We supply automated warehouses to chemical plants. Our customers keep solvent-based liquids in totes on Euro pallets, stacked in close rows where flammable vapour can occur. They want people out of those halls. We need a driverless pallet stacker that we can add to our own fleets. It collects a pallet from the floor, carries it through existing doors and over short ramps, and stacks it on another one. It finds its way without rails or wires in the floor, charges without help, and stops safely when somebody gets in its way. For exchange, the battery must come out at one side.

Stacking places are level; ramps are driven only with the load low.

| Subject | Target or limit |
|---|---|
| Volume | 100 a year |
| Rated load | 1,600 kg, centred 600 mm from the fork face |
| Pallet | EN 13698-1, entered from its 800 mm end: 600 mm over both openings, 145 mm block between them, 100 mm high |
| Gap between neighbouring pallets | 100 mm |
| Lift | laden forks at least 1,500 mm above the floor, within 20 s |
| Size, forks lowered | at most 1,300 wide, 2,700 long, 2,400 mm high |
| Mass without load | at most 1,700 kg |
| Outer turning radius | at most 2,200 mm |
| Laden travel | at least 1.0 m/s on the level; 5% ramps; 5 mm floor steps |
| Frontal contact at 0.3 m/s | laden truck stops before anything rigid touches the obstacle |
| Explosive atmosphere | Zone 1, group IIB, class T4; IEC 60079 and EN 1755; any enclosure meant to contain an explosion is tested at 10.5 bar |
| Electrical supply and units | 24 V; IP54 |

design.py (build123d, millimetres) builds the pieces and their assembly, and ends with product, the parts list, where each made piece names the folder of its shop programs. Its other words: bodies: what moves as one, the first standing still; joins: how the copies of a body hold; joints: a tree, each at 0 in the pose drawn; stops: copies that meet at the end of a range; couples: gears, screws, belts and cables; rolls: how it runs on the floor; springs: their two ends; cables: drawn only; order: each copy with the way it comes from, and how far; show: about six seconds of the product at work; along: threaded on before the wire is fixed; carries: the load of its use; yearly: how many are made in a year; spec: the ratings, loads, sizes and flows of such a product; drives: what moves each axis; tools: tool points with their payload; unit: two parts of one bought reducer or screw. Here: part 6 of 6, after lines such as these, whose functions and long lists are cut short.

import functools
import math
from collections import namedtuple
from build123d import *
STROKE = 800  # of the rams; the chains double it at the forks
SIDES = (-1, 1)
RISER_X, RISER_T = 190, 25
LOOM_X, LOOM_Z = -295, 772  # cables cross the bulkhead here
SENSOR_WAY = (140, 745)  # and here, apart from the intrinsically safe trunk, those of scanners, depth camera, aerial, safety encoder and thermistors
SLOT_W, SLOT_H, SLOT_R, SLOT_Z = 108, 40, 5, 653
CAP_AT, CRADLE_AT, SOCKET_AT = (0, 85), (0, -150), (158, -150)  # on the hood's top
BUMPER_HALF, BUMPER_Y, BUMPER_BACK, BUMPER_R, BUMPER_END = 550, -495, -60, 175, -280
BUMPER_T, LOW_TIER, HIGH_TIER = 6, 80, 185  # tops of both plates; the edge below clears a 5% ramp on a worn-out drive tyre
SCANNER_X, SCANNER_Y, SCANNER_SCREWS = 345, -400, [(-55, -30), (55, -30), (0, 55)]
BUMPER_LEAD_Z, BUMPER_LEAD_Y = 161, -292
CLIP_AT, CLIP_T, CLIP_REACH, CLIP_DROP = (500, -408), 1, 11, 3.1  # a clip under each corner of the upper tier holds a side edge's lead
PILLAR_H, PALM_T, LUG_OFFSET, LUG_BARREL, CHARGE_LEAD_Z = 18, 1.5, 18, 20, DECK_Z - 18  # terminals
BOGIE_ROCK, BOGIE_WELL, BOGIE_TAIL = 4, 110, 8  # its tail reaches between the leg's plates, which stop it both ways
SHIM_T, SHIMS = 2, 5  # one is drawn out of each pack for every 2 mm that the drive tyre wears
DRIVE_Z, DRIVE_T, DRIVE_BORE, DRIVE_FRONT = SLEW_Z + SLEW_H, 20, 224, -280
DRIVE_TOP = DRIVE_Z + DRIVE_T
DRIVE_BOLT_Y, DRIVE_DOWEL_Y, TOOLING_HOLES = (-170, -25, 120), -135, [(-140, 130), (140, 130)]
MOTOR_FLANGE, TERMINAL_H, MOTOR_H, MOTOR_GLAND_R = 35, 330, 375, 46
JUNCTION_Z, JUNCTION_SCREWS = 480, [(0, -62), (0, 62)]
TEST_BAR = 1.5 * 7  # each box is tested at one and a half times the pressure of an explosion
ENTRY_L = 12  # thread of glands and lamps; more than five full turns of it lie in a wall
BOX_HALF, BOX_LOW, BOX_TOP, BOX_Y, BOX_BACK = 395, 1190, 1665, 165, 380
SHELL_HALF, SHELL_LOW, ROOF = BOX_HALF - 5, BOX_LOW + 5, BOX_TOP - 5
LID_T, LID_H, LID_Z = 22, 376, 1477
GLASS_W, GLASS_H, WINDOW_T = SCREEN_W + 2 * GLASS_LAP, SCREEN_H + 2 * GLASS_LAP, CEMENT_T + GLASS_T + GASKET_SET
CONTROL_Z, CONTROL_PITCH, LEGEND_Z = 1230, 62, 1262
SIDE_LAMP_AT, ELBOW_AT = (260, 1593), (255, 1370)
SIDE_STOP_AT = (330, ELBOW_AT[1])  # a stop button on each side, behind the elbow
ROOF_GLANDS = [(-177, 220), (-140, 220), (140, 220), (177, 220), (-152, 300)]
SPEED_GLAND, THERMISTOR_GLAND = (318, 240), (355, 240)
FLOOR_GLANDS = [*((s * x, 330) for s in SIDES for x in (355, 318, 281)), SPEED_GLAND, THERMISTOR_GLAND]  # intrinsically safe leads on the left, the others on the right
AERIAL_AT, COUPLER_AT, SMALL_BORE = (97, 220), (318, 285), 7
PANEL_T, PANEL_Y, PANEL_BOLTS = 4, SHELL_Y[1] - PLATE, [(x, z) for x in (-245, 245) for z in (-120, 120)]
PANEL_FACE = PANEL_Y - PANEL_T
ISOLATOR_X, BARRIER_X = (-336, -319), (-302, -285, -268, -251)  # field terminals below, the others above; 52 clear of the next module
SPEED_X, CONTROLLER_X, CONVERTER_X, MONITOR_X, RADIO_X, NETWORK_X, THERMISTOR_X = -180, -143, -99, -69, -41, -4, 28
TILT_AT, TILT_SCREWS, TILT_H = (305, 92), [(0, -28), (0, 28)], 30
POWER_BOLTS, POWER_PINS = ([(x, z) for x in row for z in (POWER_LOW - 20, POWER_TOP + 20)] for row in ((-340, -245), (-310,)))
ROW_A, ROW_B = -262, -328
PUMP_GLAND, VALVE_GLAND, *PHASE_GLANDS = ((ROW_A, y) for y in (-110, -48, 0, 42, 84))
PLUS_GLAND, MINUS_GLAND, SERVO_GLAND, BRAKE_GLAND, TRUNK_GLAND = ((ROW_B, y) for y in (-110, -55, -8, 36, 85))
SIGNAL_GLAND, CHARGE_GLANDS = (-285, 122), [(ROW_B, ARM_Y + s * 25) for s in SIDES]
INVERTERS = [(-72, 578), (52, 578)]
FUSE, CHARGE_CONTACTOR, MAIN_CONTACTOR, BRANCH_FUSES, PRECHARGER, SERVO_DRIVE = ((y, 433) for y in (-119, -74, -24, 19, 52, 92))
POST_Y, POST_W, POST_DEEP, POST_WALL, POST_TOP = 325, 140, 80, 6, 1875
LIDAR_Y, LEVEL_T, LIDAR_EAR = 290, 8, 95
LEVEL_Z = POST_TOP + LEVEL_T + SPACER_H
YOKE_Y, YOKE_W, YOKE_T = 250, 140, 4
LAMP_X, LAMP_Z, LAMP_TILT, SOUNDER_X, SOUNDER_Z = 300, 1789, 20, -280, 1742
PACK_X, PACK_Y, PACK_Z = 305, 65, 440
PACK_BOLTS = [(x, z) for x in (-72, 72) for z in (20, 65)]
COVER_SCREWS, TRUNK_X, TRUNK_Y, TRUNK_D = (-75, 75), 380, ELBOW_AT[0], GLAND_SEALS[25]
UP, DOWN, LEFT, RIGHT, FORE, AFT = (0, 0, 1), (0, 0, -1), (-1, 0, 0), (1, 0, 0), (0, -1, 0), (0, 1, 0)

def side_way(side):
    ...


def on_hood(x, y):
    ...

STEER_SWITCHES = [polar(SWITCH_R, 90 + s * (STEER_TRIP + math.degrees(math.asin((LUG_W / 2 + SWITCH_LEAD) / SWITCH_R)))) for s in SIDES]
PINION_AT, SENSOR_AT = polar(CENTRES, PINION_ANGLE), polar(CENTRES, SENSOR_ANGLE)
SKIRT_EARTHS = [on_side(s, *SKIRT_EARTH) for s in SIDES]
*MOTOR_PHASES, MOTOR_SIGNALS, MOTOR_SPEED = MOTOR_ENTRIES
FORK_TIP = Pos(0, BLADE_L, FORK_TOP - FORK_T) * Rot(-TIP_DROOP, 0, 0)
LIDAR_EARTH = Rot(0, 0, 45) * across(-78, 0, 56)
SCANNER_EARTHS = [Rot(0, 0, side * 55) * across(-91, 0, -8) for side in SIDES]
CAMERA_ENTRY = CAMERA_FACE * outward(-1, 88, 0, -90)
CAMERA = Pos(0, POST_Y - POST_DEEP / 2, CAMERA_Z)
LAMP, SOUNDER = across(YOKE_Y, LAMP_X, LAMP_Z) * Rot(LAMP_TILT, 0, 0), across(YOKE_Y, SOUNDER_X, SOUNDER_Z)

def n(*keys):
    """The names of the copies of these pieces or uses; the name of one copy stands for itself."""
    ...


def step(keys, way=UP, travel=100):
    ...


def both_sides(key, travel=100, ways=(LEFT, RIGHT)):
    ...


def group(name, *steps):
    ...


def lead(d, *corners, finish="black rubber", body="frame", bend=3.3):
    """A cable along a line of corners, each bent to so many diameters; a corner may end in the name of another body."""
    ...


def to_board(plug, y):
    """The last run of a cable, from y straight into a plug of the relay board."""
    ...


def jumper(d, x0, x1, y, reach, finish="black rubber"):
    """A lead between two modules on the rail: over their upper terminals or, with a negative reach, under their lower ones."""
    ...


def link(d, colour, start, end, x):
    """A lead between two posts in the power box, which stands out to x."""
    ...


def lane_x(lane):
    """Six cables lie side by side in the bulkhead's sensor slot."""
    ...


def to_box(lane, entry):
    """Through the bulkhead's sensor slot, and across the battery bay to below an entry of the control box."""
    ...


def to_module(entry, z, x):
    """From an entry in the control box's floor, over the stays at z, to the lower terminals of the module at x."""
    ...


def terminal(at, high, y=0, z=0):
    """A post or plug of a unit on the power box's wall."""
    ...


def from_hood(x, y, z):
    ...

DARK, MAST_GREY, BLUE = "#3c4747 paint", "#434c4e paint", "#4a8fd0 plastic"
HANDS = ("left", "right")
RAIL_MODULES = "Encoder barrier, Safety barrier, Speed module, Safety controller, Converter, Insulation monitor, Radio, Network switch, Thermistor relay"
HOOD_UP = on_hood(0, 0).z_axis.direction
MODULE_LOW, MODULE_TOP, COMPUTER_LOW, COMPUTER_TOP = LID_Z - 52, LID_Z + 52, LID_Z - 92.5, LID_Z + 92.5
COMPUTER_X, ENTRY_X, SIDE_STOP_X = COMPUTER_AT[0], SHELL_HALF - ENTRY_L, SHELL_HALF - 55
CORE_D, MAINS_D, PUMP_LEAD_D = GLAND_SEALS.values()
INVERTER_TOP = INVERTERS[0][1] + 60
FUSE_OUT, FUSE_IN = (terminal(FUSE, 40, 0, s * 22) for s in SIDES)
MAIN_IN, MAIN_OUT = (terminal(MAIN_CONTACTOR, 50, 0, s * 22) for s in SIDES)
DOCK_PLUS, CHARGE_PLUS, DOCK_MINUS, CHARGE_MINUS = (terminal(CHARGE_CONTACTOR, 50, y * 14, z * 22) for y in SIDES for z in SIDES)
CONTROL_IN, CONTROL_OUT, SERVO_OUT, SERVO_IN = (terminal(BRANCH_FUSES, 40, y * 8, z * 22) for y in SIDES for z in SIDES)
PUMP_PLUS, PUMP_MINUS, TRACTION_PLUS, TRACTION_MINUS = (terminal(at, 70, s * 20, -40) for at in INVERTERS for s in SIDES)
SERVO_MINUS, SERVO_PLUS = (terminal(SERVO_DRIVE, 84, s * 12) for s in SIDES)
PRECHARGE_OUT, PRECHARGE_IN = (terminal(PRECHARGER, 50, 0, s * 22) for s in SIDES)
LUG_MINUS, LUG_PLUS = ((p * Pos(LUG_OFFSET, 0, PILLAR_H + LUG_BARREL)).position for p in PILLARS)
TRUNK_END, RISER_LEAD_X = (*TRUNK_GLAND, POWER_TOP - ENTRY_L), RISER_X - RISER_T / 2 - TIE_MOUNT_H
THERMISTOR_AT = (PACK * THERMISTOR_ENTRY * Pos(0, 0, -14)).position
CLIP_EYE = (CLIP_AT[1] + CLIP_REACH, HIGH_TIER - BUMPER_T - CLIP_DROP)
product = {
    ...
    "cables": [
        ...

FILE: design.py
        # bonding straps, under the bolts of drive plate, power box and hydraulic pack; the conductive tyres lead static to the floor
        lead(4, (-RISER_X, DRIVE_BOLT_Y[2], DRIVE_TOP + 12), (-RISER_X, DRIVE_BOLT_Y[2], 600), (-RISER_X, 146, POWER_BOLTS[3][1]),
             (POWER_BOLTS[3][0] + 8, 146, POWER_BOLTS[3][1]), finish="zinc steel"),
        lead(4, (RISER_X, DRIVE_BOLT_Y[2], DRIVE_TOP + 12), (RISER_X, 145, PACK_Z + PACK_BOLTS[0][1]),
             (PACK_X + PACK_BOLTS[0][0] - 8, 145, PACK_Z + PACK_BOLTS[0][1]), finish="zinc steel"),
        # and from the skirt to a scanner's screw on the bumper
        *(lead(3, (place * Pos(0, 0, 3)).position + (0, -5, 0), (side * 420, -260, HIGH_TIER + 3),
               (side * (SCANNER_X + 7), SCANNER_Y + SCANNER_SCREWS[2][1], HIGH_TIER + 2), finish="zinc steel") for side, place in zip(SIDES, SKIRT_EARTHS)),
        # links in the power box
        *(link(MAINS_D, "red", *ends) for ends in ((FUSE_OUT, MAIN_IN, -350), (MAIN_OUT, PUMP_PLUS, -368), (MAIN_OUT, TRACTION_PLUS, -345))),
        link(MAINS_D, "black", PUMP_MINUS, TRACTION_MINUS, -368),
        link(CORE_D, "red", CHARGE_PLUS, MAIN_IN, -320), link(CORE_D, "black", CHARGE_MINUS, PUMP_MINUS, -335),
        link(7, "red", MAIN_OUT, SERVO_IN, -310), link(7, "red", SERVO_OUT, SERVO_PLUS, -346), link(7, "black", TRACTION_MINUS, SERVO_MINUS, -335),
        link(4, "red", MAIN_IN, CONTROL_IN, -300),
        # precharge: from the control fuse past the main contactor, and the precharger's output to that contactor's coil
        link(4, "red", CONTROL_OUT, PRECHARGE_IN, -322), link(4, "red", PRECHARGE_OUT, MAIN_OUT, -294),
        link(4, "black", terminal(PRECHARGER, 42, -6), terminal(MAIN_CONTACTOR, 42, 15), -286),
        # key feed of the three drives' electronics
        *(link(3, "red", CONTROL_OUT, end, -354) for end in (*(terminal(at, 62, 33, -10) for at in INVERTERS), terminal(SERVO_DRIVE, 76, -12, -28))),
        # the right trunk's cores: control supply, the charging contactor's coil, both mirror contacts, SAFE to the precharger,
        # and CAN, safe torque off and coil supply of the drives
        *(lead(4, TRUNK_END, (*TRUNK_END[:2], 660), (-360, TRUNK_END[1], 630), (-360, *end[1:]), end) for end in (
            CONTROL_OUT, TRACTION_MINUS, *(terminal(at, 42, -15) for at in (CHARGE_CONTACTOR, MAIN_CONTACTOR)),
            *(terminal(at, 62, 33, 5) for at in INVERTERS), terminal(SERVO_DRIVE, 76, 0, -28), terminal(PRECHARGER, 42, 6, -6))),
        # charging plate: both poles end on the charging contactor
        lead(CORE_D, LUG_PLUS, LUG_PLUS + (40, 0, 0), (LUG_PLUS.X + 40, CHARGE_GLANDS[0][1], CHARGE_LEAD_Z), (*CHARGE_GLANDS[0], CHARGE_LEAD_Z),
             (*CHARGE_GLANDS[0], 380), DOCK_PLUS, finish="red rubber"),
        lead(CORE_D, LUG_MINUS, LUG_MINUS + (17, 0, 0), (-445, CHARGE_GLANDS[1][1], CHARGE_LEAD_Z), (*CHARGE_GLANDS[1], CHARGE_LEAD_Z),
             (*CHARGE_GLANDS[1], 380), DOCK_MINUS),
        # the traction phases turn with the steering: single torsion cores, good for 360 degrees a metre, in free arches of ten diameters' radius
        *(lead(CORE_D, (*start, DRIVE_Z + TERMINAL_H, "steering"), (*start, 884, "steering"), (*end, 884), (*end, INVERTER_TOP), bend=10)
          for start, end in zip(MOTOR_PHASES, PHASE_GLANDS)),
        # brake and encoder, steering servo, pump motor and lowering valve
        lead(CORE_D, (*MOTOR_SIGNALS, DRIVE_Z + TERMINAL_H, "steering"), (*MOTOR_SIGNALS, 850, "steering"), (-150, -62, 860), (-300, -30, 835), (*BRAKE_GLAND, 825),
             (*BRAKE_GLAND, 590), terminal(INVERTERS[1], 62, -16, 12)),
        lead(CORE_D, (*PINION_AT, DRIVE_TOP + 286), (*PINION_AT, 800), (ROW_B, PINION_AT[1], 800), (*SERVO_GLAND, 800), (*SERVO_GLAND, 590), (-345, 110, 550),
             terminal(SERVO_DRIVE, 120, 8, 28), terminal(SERVO_DRIVE, 76, 8, 28)),
        lead(PUMP_LEAD_D, (PACK_X, PACK_Y - 108, PACK_Z + 256), (PACK_X, PACK_Y - 108, 828), (*PUMP_GLAND, 828), (*PUMP_GLAND, INVERTER_TOP)),
        lead(SMALL_BORE, (195, PACK_Y - 23, PACK_Z + 42), (195, -120, PACK_Z + 42), (195, -120, 770), (*VALVE_GLAND, 770), (*VALVE_GLAND, INVERTER_TOP)),
        # right and left trunks; the left, intrinsically safe, has a light blue sheath
        *(lead(TRUNK_D, *start, (side * TRUNK_X, TRUNK_Y, 690), *((side * x, TRUNK_Y, z) for x, z in ((TRUNK_X, 1120), (399, 1180), (399, 1240), (408, 1300), (408, 1360))),
               finish="black rubber" if side > 0 else "#8fa6ad rubber")
          for side, start in ((1, [TRUNK_END, (*TRUNK_GLAND, LOOM_Z + 12), (ROW_B, 225, LOOM_Z - 15), (-200, 225, 690)]),
                              (-1, [(-60, -265, JUNCTION_Z), (-160, -265, JUNCTION_Z), (-160, -200, 735), (-200, 0, 745), (-225, 120, LOOM_Z),
                                    (-225, 355, LOOM_Z), (-400, 355, 690)]))),
        # the right trunk's ends in the control box: converter, computer, safety controller, selector and relay board
        *(lead(d, (ENTRY_X, *ELBOW_AT), (340, *ELBOW_AT), (280, y, z), (x, y, z), (x, y, end)) for d, x, y, z, end in (
            (6, CONVERTER_X, 292, 1362, MODULE_LOW), (4, COMPUTER_X, 320, 1362, COMPUTER_LOW), (5, CONTROLLER_X + 18, 292, 1350, MODULE_LOW))),
        lead(4, (ENTRY_X, *ELBOW_AT), (350, *ELBOW_AT), (300, TRUNK_Y, CONTROL_Z + 30), (CONTROL_PITCH, TRUNK_Y, CONTROL_Z + 5), (CONTROL_PITCH, BOX_Y + 55, CONTROL_Z + 5)),
        lead(7, (ENTRY_X, *ELBOW_AT), (305, *ELBOW_AT), *to_board("drives", TRUNK_Y)),
        # the left trunk's ends, on the barriers' field terminals
        *(lead(5, (-ENTRY_X, *ELBOW_AT), (x, *ELBOW_AT), (x, 292, 1390), (x, 292, MODULE_LOW), finish=BLUE) for x in (ISOLATOR_X[0], BARRIER_X[0], *BARRIER_X[2:])),
        # barriers, speed module, insulation monitor and thermistor relay to the safety controller; the monitor's lead to the frame
        *(jumper(3, x, CONTROLLER_X - 17, 292 + 5 * k, 16) for k, x in enumerate((*ISOLATOR_X, *BARRIER_X, MONITOR_X, SPEED_X, THERMISTOR_X))),
        lead(3, (MONITOR_X, 348, MODULE_TOP), (MONITOR_X, 348, LID_Z + PANEL_BOLTS[1][1]), (PANEL_BOLTS[1][0], PANEL_FACE - 6, LID_Z + PANEL_BOLTS[1][1])),
        # the converter's output to the other modules, the computer and the relay board
        *(jumper(3, CONVERTER_X, x, 290 + 4 * k, 26, "red rubber")
          for k, x in enumerate((MONITOR_X, RADIO_X, NETWORK_X, THERMISTOR_X, CONTROLLER_X + 20, SPEED_X, *BARRIER_X[::-1], *ISOLATOR_X[::-1]))),
        lead(5, (CONVERTER_X + 10, 340, MODULE_TOP), (CONVERTER_X + 10, 340, 1612), (COMPUTER_X - 40, 340, 1612), (COMPUTER_X - 40, 340, COMPUTER_TOP)),
        lead(6, (CONVERTER_X + 10, 310, MODULE_TOP), (CONVERTER_X + 10, 310, 1585), (260, 265, 1585), *to_board("supply", 265)),
        # Ethernet from the switch to computer, radio and safety controller
        lead(5, (NETWORK_X + 12, 335, MODULE_LOW), (NETWORK_X + 12, 335, 1362), (COMPUTER_X - 40, 335, 1362), (COMPUTER_X - 40, 335, COMPUTER_LOW)),
        jumper(5, NETWORK_X, RADIO_X, 312, -25), jumper(5, NETWORK_X, CONTROLLER_X + 18, 320, -32),
        # the three stop buttons in series, and the safety controller, to the relay board
        lead(6, (-SIDE_STOP_X, *SIDE_STOP_AT), (-326, *SIDE_STOP_AT), (-300, 345, 1350), (-250, 345, 1255), (2 * CONTROL_PITCH - 4, 300, CONTROL_Z),
             (2 * CONTROL_PITCH - 4, BOX_Y + 55, CONTROL_Z)),
        lead(6, (2 * CONTROL_PITCH + 4, BOX_Y + 55, CONTROL_Z), (2 * CONTROL_PITCH + 4, 280, CONTROL_Z), (250, 310, CONTROL_Z), (300, *SIDE_STOP_AT),
             (SIDE_STOP_X, *SIDE_STOP_AT)),
        lead(6, (SIDE_STOP_X, *SIDE_STOP_AT), (310, *SIDE_STOP_AT), (245, 280, 1385), *to_board("stop button", 280)),
        lead(6, (CONTROLLER_X + 8, 296, MODULE_TOP), (CONTROLLER_X + 8, 280, 1600), (305, 280, 1600), *to_board("controller", 280)),
        # the other controls, display, side lamps and aerial
        *(lead(4, (CONTROL_PITCH * k, BOX_Y + 55, CONTROL_Z), (CONTROL_PITCH * k, 305, CONTROL_Z), (CONTROLLER_X + 8 * k, 305, 1290), (CONTROLLER_X + 8 * k, 305, MODULE_LOW))
          for k in range(-2, 2)),
        lead(6, (COMPUTER_X, BOX_Y + WINDOW_T + 36, LID_Z - 60), (COMPUTER_X, 250, LID_Z - 60), (COMPUTER_X + 110, 240, LID_Z), (COMPUTER_X, 262, LID_Z + 60),
             (COMPUTER_X, PANEL_FACE - 62, LID_Z + 60)),
        *(lead(4, (side * ENTRY_X, *SIDE_LAMP_AT), (CONTROLLER_X - 6 + side * 4, *SIDE_LAMP_AT), (CONTROLLER_X - 6 + side * 4, 296, MODULE_TOP)) for side in SIDES),
        # tilt sensor to the safety controller
        lead(4, (TILT_AT[0] - 15, PANEL_FACE - TILT_H, 1570), (TILT_AT[0] - 15, 300, 1570), (TILT_AT[0] - 15, 300, 1610), (CONTROLLER_X + 18, 300, 1610),
             (CONTROLLER_X + 18, 300, MODULE_TOP)),
        lead(4, (*AERIAL_AT, ROOF - ENTRY_L), (*AERIAL_AT, 1630), (RADIO_X, 330, 1630), (RADIO_X, 330, MODULE_TOP)),
        # sounder, floor camera, lidar with its bonding lead, and spot lamp
        lead(SMALL_BORE, (SOUNDER_X, YOKE_Y + 62, SOUNDER_Z), (SOUNDER_X, 345, SOUNDER_Z), (-177, 345, SOUNDER_Z), (*ROOF_GLANDS[0], SOUNDER_Z),
             (*ROOF_GLANDS[0], 1560), (CONTROLLER_X - 15, 270, LID_Z + 32)),
        lead(SMALL_BORE, *((CAMERA * CAMERA_ENTRY * Pos(0, 0, z)).position for z in (0, 18)), (*ROOF_GLANDS[1], 1760), (*ROOF_GLANDS[1], 1580),
             (NETWORK_X, 270, 1550), (NETWORK_X, 270, LID_Z + 32)),
        lead(SMALL_BORE, (72, 340.5, 1980), (95, 356.5, 1980), (95, 356.5, 1760), (*ROOF_GLANDS[2], 1760), (*ROOF_GLANDS[2], 1620),
             (COMPUTER_X + 20, 325, 1620), (COMPUTER_X + 20, 325, COMPUTER_TOP)),
        lead(4, (-LIDAR_EAR, LIDAR_Y, LEVEL_Z), (-LIDAR_EAR, LIDAR_Y, POST_TOP - 30), (-POST_W / 2, POST_Y, POST_TOP - 30)),
        lead(SMALL_BORE, (LAMP * Pos(0, 0, -62)).position, (LAMP * Pos(0, 0, -95)).position, (177, 345, 1750), (*ROOF_GLANDS[3], 1742),
             (*ROOF_GLANDS[3], 1600), *to_board("spot lamp", 240)),
        # scanners, depth camera and hood aerial
        *(lead(SMALL_BORE, (side * 258, SCANNER_Y, BUMPER_LEAD_Z), (side * 14, SCANNER_Y, BUMPER_LEAD_Z), (side * 14, BUMPER_LEAD_Y, BUMPER_LEAD_Z),
               (side * 14, BUMPER_LEAD_Y, 300 - side * 25), (60, -315, 350 - side * 15), (lane_x(lane), -285, 420 - side * 15),
               (lane_x(lane), -275, SENSOR_WAY[1]), *to_box(lane, entry), (*entry, z), (CONTROLLER_X + side * 8, 340, z), (CONTROLLER_X + side * 8, 340, MODULE_LOW))
          for side, lane, entry, z in ((-1, 1, FLOOR_GLANDS[4], 1337), (1, 2, FLOOR_GLANDS[3], 1346))),
        lead(SMALL_BORE, (60, -262, SLOT_Z), (lane_x(0), -262, SLOT_Z), (lane_x(0), -262, SENSOR_WAY[1]), *to_box(0, FLOOR_GLANDS[5]),
             (*FLOOR_GLANDS[5], 1328), (NETWORK_X - 10, 328, 1328), (NETWORK_X - 10, 328, MODULE_LOW)),
        lead(5, (on_hood(*CAP_AT) * Pos(0, 0, -ENTRY_L)).position, (0, 88, 875), (lane_x(3), 60, 860), (lane_x(3), 60, SENSOR_WAY[1]),
             *to_box(3, COUPLER_AT), (*COUPLER_AT, SHELL_LOW - 38)),
        lead(4, (*COUPLER_AT, SHELL_LOW + ENTRY_L), (*COUPLER_AT, 1335), (RADIO_X, 302, 1335), (RADIO_X, 302, MODULE_LOW)),

        # the safety encoder, by a free arch that follows the steering, to the speed module; the pump motor's thermistors to their relay
        lead(SMALL_BORE, (*MOTOR_SPEED, DRIVE_Z + TERMINAL_H, "steering"), (*MOTOR_SPEED, 825, "steering"), (20, 130, 850), (lane_x(4), 110, 850),
             (lane_x(4), 110, SENSOR_WAY[1]), *to_box(4, SPEED_GLAND), *to_module(SPEED_GLAND, 1335, SPEED_X), bend=4.5),
        lead(SMALL_BORE, THERMISTOR_AT, (lane_x(5), THERMISTOR_AT.Y, THERMISTOR_AT.Z), (lane_x(5), THERMISTOR_AT.Y, SENSOR_WAY[1]),
             *to_box(5, THERMISTOR_GLAND), *to_module(THERMISTOR_GLAND, 1347, THERMISTOR_X)),
        # to the junction box: bumper, side edges, steering sensors and pendant
        lead(4.5, (0, BUMPER_Y - 12, 145), (0, BUMPER_Y - 12, BUMPER_LEAD_Z), (0, BUMPER_LEAD_Y, BUMPER_LEAD_Z), (0, BUMPER_LEAD_Y, JUNCTION_Z - 55)),
        *(lead(4, (side * 558, -365, 155), (side * 558, -385, 155), *((side * (CLIP_AT[0] + x), *CLIP_EYE) for x in (20, -20)),
               (side * 450, -350, 140), (side * 330, -320, 130), (side * 170, -360, BUMPER_LEAD_Z),
               (side * 28, -360, BUMPER_LEAD_Z), (side * 28, BUMPER_LEAD_Y, BUMPER_LEAD_Z), (side * 28, BUMPER_LEAD_Y, JUNCTION_Z - 55)) for side in SIDES),
        *(lead(4, (side * 483, 165, 140), (side * 483, 140, 140), (side * 432, 120, 140), (side * 432, -50, 165), (side * 558, -140, 165),
               (side * 558, -165, 165)) for side in SIDES),
        *(lead(5, (x, y, 313), (x, y, 285), (-side * RISER_LEAD_X, -60, 285), (-side * RISER_LEAD_X, -245, 285),
               (-side * RISER_LEAD_X, -255, 450), (-side * 60, -255, 450), finish=BLUE)
          for side, (x, y) in zip(SIDES, STEER_SWITCHES)),
        lead(6, (*SENSOR_AT, DRIVE_TOP + 60), (*SENSOR_AT, 510), (SENSOR_AT[0], -250, 510), (-60, -250, 510), finish=BLUE),
        lead(SMALL_BORE, from_hood(-95, 0, 20), from_hood(-175, 0, 30), from_hood(-150, -60, 6), from_hood(60, -85, 5), from_hood(SOCKET_AT[0], -60, 62),
             from_hood(SOCKET_AT[0], 0, 64), from_hood(SOCKET_AT[0], 0, -200), (130, -260, 510), (60, -260, 510)),
    ],
    "order": [
        # chassis weldment
        *(group(f"{hand} leg", step(f"Leg bar-{2 * k + 1}"), step(f"Leg plate-{2 * k + 1}, Leg plate-{2 * k + 2}, Leg toe-{k + 1}", RIGHT),
                step(f"Leg bar-{2 * k + 2}", RIGHT)) for k, hand in enumerate(HANDS)),
        group("back of the bay", step("Rear wall"), step("Rear battery guide", FORE)),
        {"put": n("Bulkhead")}, step("@left leg", AFT), step("@right leg", AFT), step("Bay floor", UP, 800), step("Battery guide", AFT),
        step("@back of the bay", UP, 950), *both_sides("Sill"),
        step("Mast cheek", AFT), *both_sides("Jamb"), step("Deck", FORE), step("Drive riser", UP, 720), step("Hood rail", FORE), step("Skirt", FORE, 520),
        step("Charging arm", LEFT), step("Arm roof, Fork rest"),
        *both_sides("flank dowels"), step("drive dowels"), step("bulkhead dowels", FORE), step("Battery slide", UP, 700), step("Sunk screw M5x16", UP, 700),
        step("Oval grommet-1, Oval grommet-2"), step("Oval grommet-3, Oval grommet-5, Oval grommet-7, Loom grommet", FORE), step("Oval grommet-4", -side_way(-1)),
        step("Oval grommet-6, wall mounts", AFT), *both_sides("riser mounts", 100, (RIGHT, LEFT)),
        # passive wheels
        *(group(f"bushed plate {k}", step(f"Bogie plate-{k}"), step(f"Bogie bush-{k}", RIGHT)) for k in range(1, 5)),
        *(s for k, hand in enumerate(HANDS) for s in (
            group(f"{hand} bogie set", step(f"@bushed plate {2 * k + 1}"), step(f"Roller axle-{2 * k + 1}, Roller axle-{2 * k + 2}", RIGHT),
                  *(step(f"Load roller-{2 * k + i}, Roller bearings-{2 * k + i}", RIGHT) for i in (1, 2)), step(f"@bushed plate {2 * k + 2}", RIGHT),
                  step(", ".join(n("axle locks")[4 * k:4 * k + 4]), DOWN)),
            {"put": [f"@{hand} bogie set"], "path": [[0, BOGIE_TAIL + 3, 0], [0, 0, 100]]})),
        *both_sides("Bogie pin", 150), step("Spring pin"),
        *(step(f"Castor shim-{2 * k + 1}, Castor shim-{2 * k + 2}", DOWN, 250) for k in range(SHIMS)),
        *(step(f"Castor plate-{k}, Castor fork-{k}, Castor rocker-{k}, Castor spring-{2 * k - 1}, Castor spring-{2 * k}, Castor wheel-{k}", DOWN, 250) for k in (1, 2)),
        step("castor bolts", DOWN, 250),
        # drive and steering unit
        group("drive unit", step("Gearbox case, Input pinion, Lay shaft, Lay shaft bearing, Wheel shaft, Wheel shaft bearing, Wheel shaft seal"),
              step("Drive wheel", LEFT, 160), step("Wheel nut", LEFT), step("Ring gear"), step("Slewing inner ring, Slewing outer ring"),
              step("gearbox bolts"), step("Drive plate"), step("slewing bolts"), step("Stop post"), step("stop bolts"),
              step("steering switches"), step("steering switch nuts", DOWN),
              step("Steering reducer, Steering motor, Steering shaft", UP, 150), step("reducer bolts"),
              step("Steering pinion", DOWN, 330), step("Pinion washer", DOWN), step("pinion screw", DOWN),
              step("Angle encoder, Encoder shaft", UP, 400), step("encoder screws"),
              step("Sensor pinion", DOWN, 330), step("Sensor washer", DOWN), step("sensor pinion screw", DOWN),
              step("Traction motor housing, Traction stator, Traction rotor, Rotor bearing, Brake disc, Brake magnet, Traction encoder, "
                   "Safety encoder, Motor terminals, Traction motor cap", UP, 400),
              step("motor bolts"), step("Steering lug", AFT), step("lug screws"), step("motor glands, encoder gland, servo gland")),
        step("@drive unit", UP, 950), step("drive bolts"),
        step("Camera stand"), step("stand bolts"), step("Junction box, Depth camera", FORE), step("stand screws", FORE),
        # hydraulic pack, power box, battery and charging plate
        step("Pack manifold, Pump motor, Gear pump, Oil tank, Lowering valve", UP, 700), step("pack bolts", FORE), step("pump gland"), step("thermistor gland", LEFT, 40),
        group("power box", step("Power wall"), step("Power shell", LEFT), step("Power floor", DOWN), step("Power foot", AFT), step("Power frame", LEFT),
              step("Motor inverter, Servo drive, Precharger, Contactor, Charging contactor, Main fuse, Branch fuses", LEFT, 200), step("drive screws", LEFT, 200),
              step("power lid pins", LEFT), step("charge glands", DOWN)),
        step("@power box", FORE, 550), step("power box bolts", FORE), step("inverter gland, power glands, drive glands, signal glands"),
        step("Battery case, Battery lid, Battery cell, Cell link, Battery manager", LEFT, 950), step("battery bolts, battery stop", AFT),
        step("Battery connector, Signal connector"), *both_sides("Flank"), *both_sides("Sunk screw M10x25"),
        step("Battery cover"), step("cover screws"), step("Grommet, Small grommet"),
        group("charging plate", step("Charging insulator"), step("Charging contact", LEFT), step("Sunk screw M6x25, Sunk screw M6x12", LEFT),
              *(step(key, RIGHT) for key in ("Nut M6, Terminal pillar", "Cable lug", "terminal screws"))),
        step("@charging plate", LEFT), step("insulator screws", LEFT),
        # carriage, inner mast and outer mast
        *(group(f"anchor {k + 1}", step(f"Chain anchor-{k + 1}"), step(nut, DOWN)) for k, nut in enumerate(n("carriage lock nuts"))),
        *(group(f"{hand} fork", step(f"Fork-{k}"), step(f"Fork rib-{k}", out), step(f"Anchor block-{k}", inward), step(f"Inner fork rib-{k}", inward),
                step(f"Nose cap-{k}", AFT), step(f"Fork nose-{k}", DOWN), step(f"Rib shoe-{k}, Rib shoe-{k + 2}", DOWN), step(f"Fork cladding-{k}"))
          for k, hand, out, inward in zip((1, 2), HANDS, (LEFT, RIGHT), (RIGHT, LEFT))),
        group("fork carriage", step("Heel tie"), step("@left fork", LEFT), step("@right fork", RIGHT), step("Carriage plate", UP, 800), step("Carriage shelf"),
              *both_sides("Carriage stub"), *both_sides("Carriage guide pin"), step("Carriage cladding", AFT), *both_sides("rib mounts", 50, (RIGHT, LEFT)),
              *(step(key, LEFT if k < 7 else RIGHT) for k in (5, 6, 7, 8) for key in (f"Guide shim-{k}", f"Guide hub-{k}, Guide roller-{k}")),
              step("@anchor 1", UP, 250), step("@anchor 2", UP, 250), step("carriage nuts", DOWN),
              step("Energy chain bracket"), step("bracket screws"), step("Sensor splitter", DOWN), step("splitter screws", DOWN),
              step("Fork tip sensor", FORK_TIP.y_axis.direction), step("tip sensor nuts", -FORK_TIP.y_axis.direction, 80),
              step("Load sensor", AFT), step("load sensor nut", FORE)),
        *(group(f"sheave {k}", step(f"Sheave-{k}"), step(f"Sheave bearing outer ring-{k}, Sheave bearing inner ring-{k}", RIGHT)) for k in (1, 2)),
        group("inner stage", step("Mast head"), step("Sheave cheek", DOWN), step("Head web", DOWN), *both_sides("Inner upright"), step("Low tie", FORE),
              *both_sides("Mast guide pin"),
              *(step(key, LEFT if k < 3 else RIGHT) for k in (1, 2, 3, 4) for key in (f"Guide shim-{k}", f"Guide hub-{k}, Guide roller-{k}")),
              step("@sheave 1", FORE, 160), step("@sheave 2", FORE, 160), step("Sheave pin", LEFT), step("Cable pulley", FORE, 160),
              step("Pulley pin", RIGHT, 165), step("sheave locks", FORE), step("@fork carriage", DOWN, 820), step("Wire lug"), step("wire lug screws")),
        *(group(f"chain {k + 1}", step(f"Leaf chain-{k + 1}"), step(nut, DOWN)) for k, nut in enumerate(n("foot lock nuts"))),
        group("mast", step("Mast foot"), step("Outer upright", AFT), step("Tie block, Box bracket", FORE), step("Middle tie", FORE), step("Top tie", FORE, 200),
              step("Hose tee, Height encoder"), step("foot screws"),
              *(step(f"Ram barrel-{k}, Ram rod-{k}", UP, 1700) for k in (1, 2)), step("ram nuts", DOWN),
              {"put": n("U bolt"), "from": AFT, "travel": 250}, step("Nut M8", FORE),
              step("@chain 1", UP, 1700), step("@chain 2", UP, 1700), step("foot nuts", DOWN), step("Energy chain", AFT, 200), step("energy chain screws", FORE),
              step("@inner stage", UP, 1800), step("rod bolts"), step("top switch, Home switch", FORE), step("top switch nut, Lock nut M18", FORE)),
        {"put": ["@mast"], "path": [[0, 20, 0], [0, 0, 950]]}, step("Mast shim", AFT, 120), *both_sides("mast bolts"),
        *(step(key, AFT, 260) for key in ("clamp bases", "clamp caps", "clamp screws")),  # through the carriage's middle window
        # control box
        group("lid set", step("Box lid"), *(step(key, AFT) for key in ("Window frame", "Window cement", "Window glass", "Window gasket", "Display", "display screws")),
              step("Number disc, Screen tag, Rating plate-1", FORE)),
        group("control box", step("Box back"), step("Box rib", AFT), step("Panel bar, Box stay", FORE), step("Box shell", FORE), step("Box floor", DOWN),
              step("Box frame", FORE), step("Sensor post, Weld stud"), step("Post cap"), step("Lamp yoke"), step("Yoke nut"), step("lid pins", FORE),
              step("Mounting panel", FORE, 250), step("panel screws", FORE, 250), step("Equipment rail, Computer, Tilt sensor, Standoff", FORE, 250),
              step("rail screws, computer screws, tilt screws", FORE, 250), step(RAIL_MODULES, FORE, 250),
              step("Relay board", FORE, 250), step("board screws", FORE, 250),
              step("Legend plate", FORE), step("Power lamp, Halt button, Start button, Mode selector, Emergency stop-1", FORE),
              step("Emergency stop-2", LEFT), step("Emergency stop-3", RIGHT),
              *(step(f"Side lamp-{k}, Side lamp lens-{k}", way) for k, way in ((1, LEFT), (2, RIGHT))), *both_sides("Elbow gland"),
              step("roof glands"), step("Aerial"), step("Black gland M20, Aerial coupler", DOWN)),
        step("Stud M12x50", FORE), step("@control box", FORE, 750), step("Nut M12, box bolts", FORE),
        # both boxes are wired in the truck, and then closed
        step("@lid set", FORE), step("lid bolts", FORE), {"put": n("Power lid"), "path": [[-11, 0, 0], [0, 0, 450]]}, step("power lid bolts", LEFT),
        step("Sounder", UP, 200), step("Spot lamp, Spot lamp glass, Spot lamp lens", FORE, 200), *both_sides("yoke screws", 30),
        step("Levelling spacer"), step("Levelling plate"), step("Sunk screw M8x60"), step("Lidar housing, Lidar glass, Lidar head"), step("lidar screws"),
        step("Floor camera", FORE, 200), step("camera screws", FORE), step("Rating plate-2, Rating plate-3, Rating plate-4", FORE),
        # bumper and hood
        group("bumper", step("Bumper base"), step("Edge carrier", DOWN), step("Bumper wing, Left bumper wing, Bumper web"), step("Bumper top"), *both_sides("Edge tab"),
              step("Safety scanner", FORE, 220), step("scanner screws"), step("Lead clip", DOWN, 30), step("Clip screw", DOWN, 30),
              step("Rating plate-5, Rating plate-6", FORE), step("Safety edge", FORE, 250),
              step("Edge joint, Edge plug", FORE), step("edge screws", AFT), *both_sides("edge end screws", 40, (RIGHT, LEFT))),
        step("@bumper", FORE, 350), step("web bolts", FORE, 200), *both_sides("bumper bolts", 100, map(side_way, SIDES)),
        *both_sides("Side edge"), *both_sides("side edge screws"), *both_sides("skirt earths", 30, map(side_way, SIDES)),
        step("Earth screw-1", LIDAR_EARTH.z_axis.direction, 20),
        *(step(f"Earth screw-{2 * k}, Earth screw-{2 * k + 1}", place.z_axis.direction, 20) for k, place in enumerate(SCANNER_EARTHS, 1)),
        group("hood set", step("Hood"), step("Sealing washer", HOOD_UP), step("Hood aerial, pendant gland, Pendant cradle", HOOD_UP),
              step("cradle screws", HOOD_UP), step("Lock nut M20, Cradle nut", -HOOD_UP)),
        step("@hood set", FORE, 700), *both_sides("Hood sleeve", 100, map(side_way, SIDES)), *both_sides("hood screws", 100, map(side_way, SIDES)),
        step("Hood catch", FORE), step("catch screws", FORE), step("Pendant", HOOD_UP),
    ],
    "show": [
        {"move": {"traction": -450}, "seconds": 1.5},
        {"move": {"lift": 100}, "seconds": 0.8},
        {"move": {"traction": 0}, "seconds": 1.5},
        {"move": {"steering": 90}, "seconds": 0.8},
        {"move": {"steering": 0}, "seconds": 0.8},
        {"move": {"lift": STROKE}, "seconds": 2},
        {"move": {"lift": 0}, "seconds": 1.6},
    ],
    # IP54 holds for each enclosure and unit, not for the open hood and battery bay round them
    "spec": {"grams": 1_400_000, "size": [1150, 2421, 2115], "volts": 24, "ip": 54,
             "loads": [{"in": box, "bar": TEST_BAR} for box in n("Box shell", "Power shell", "Battery case")]},
}
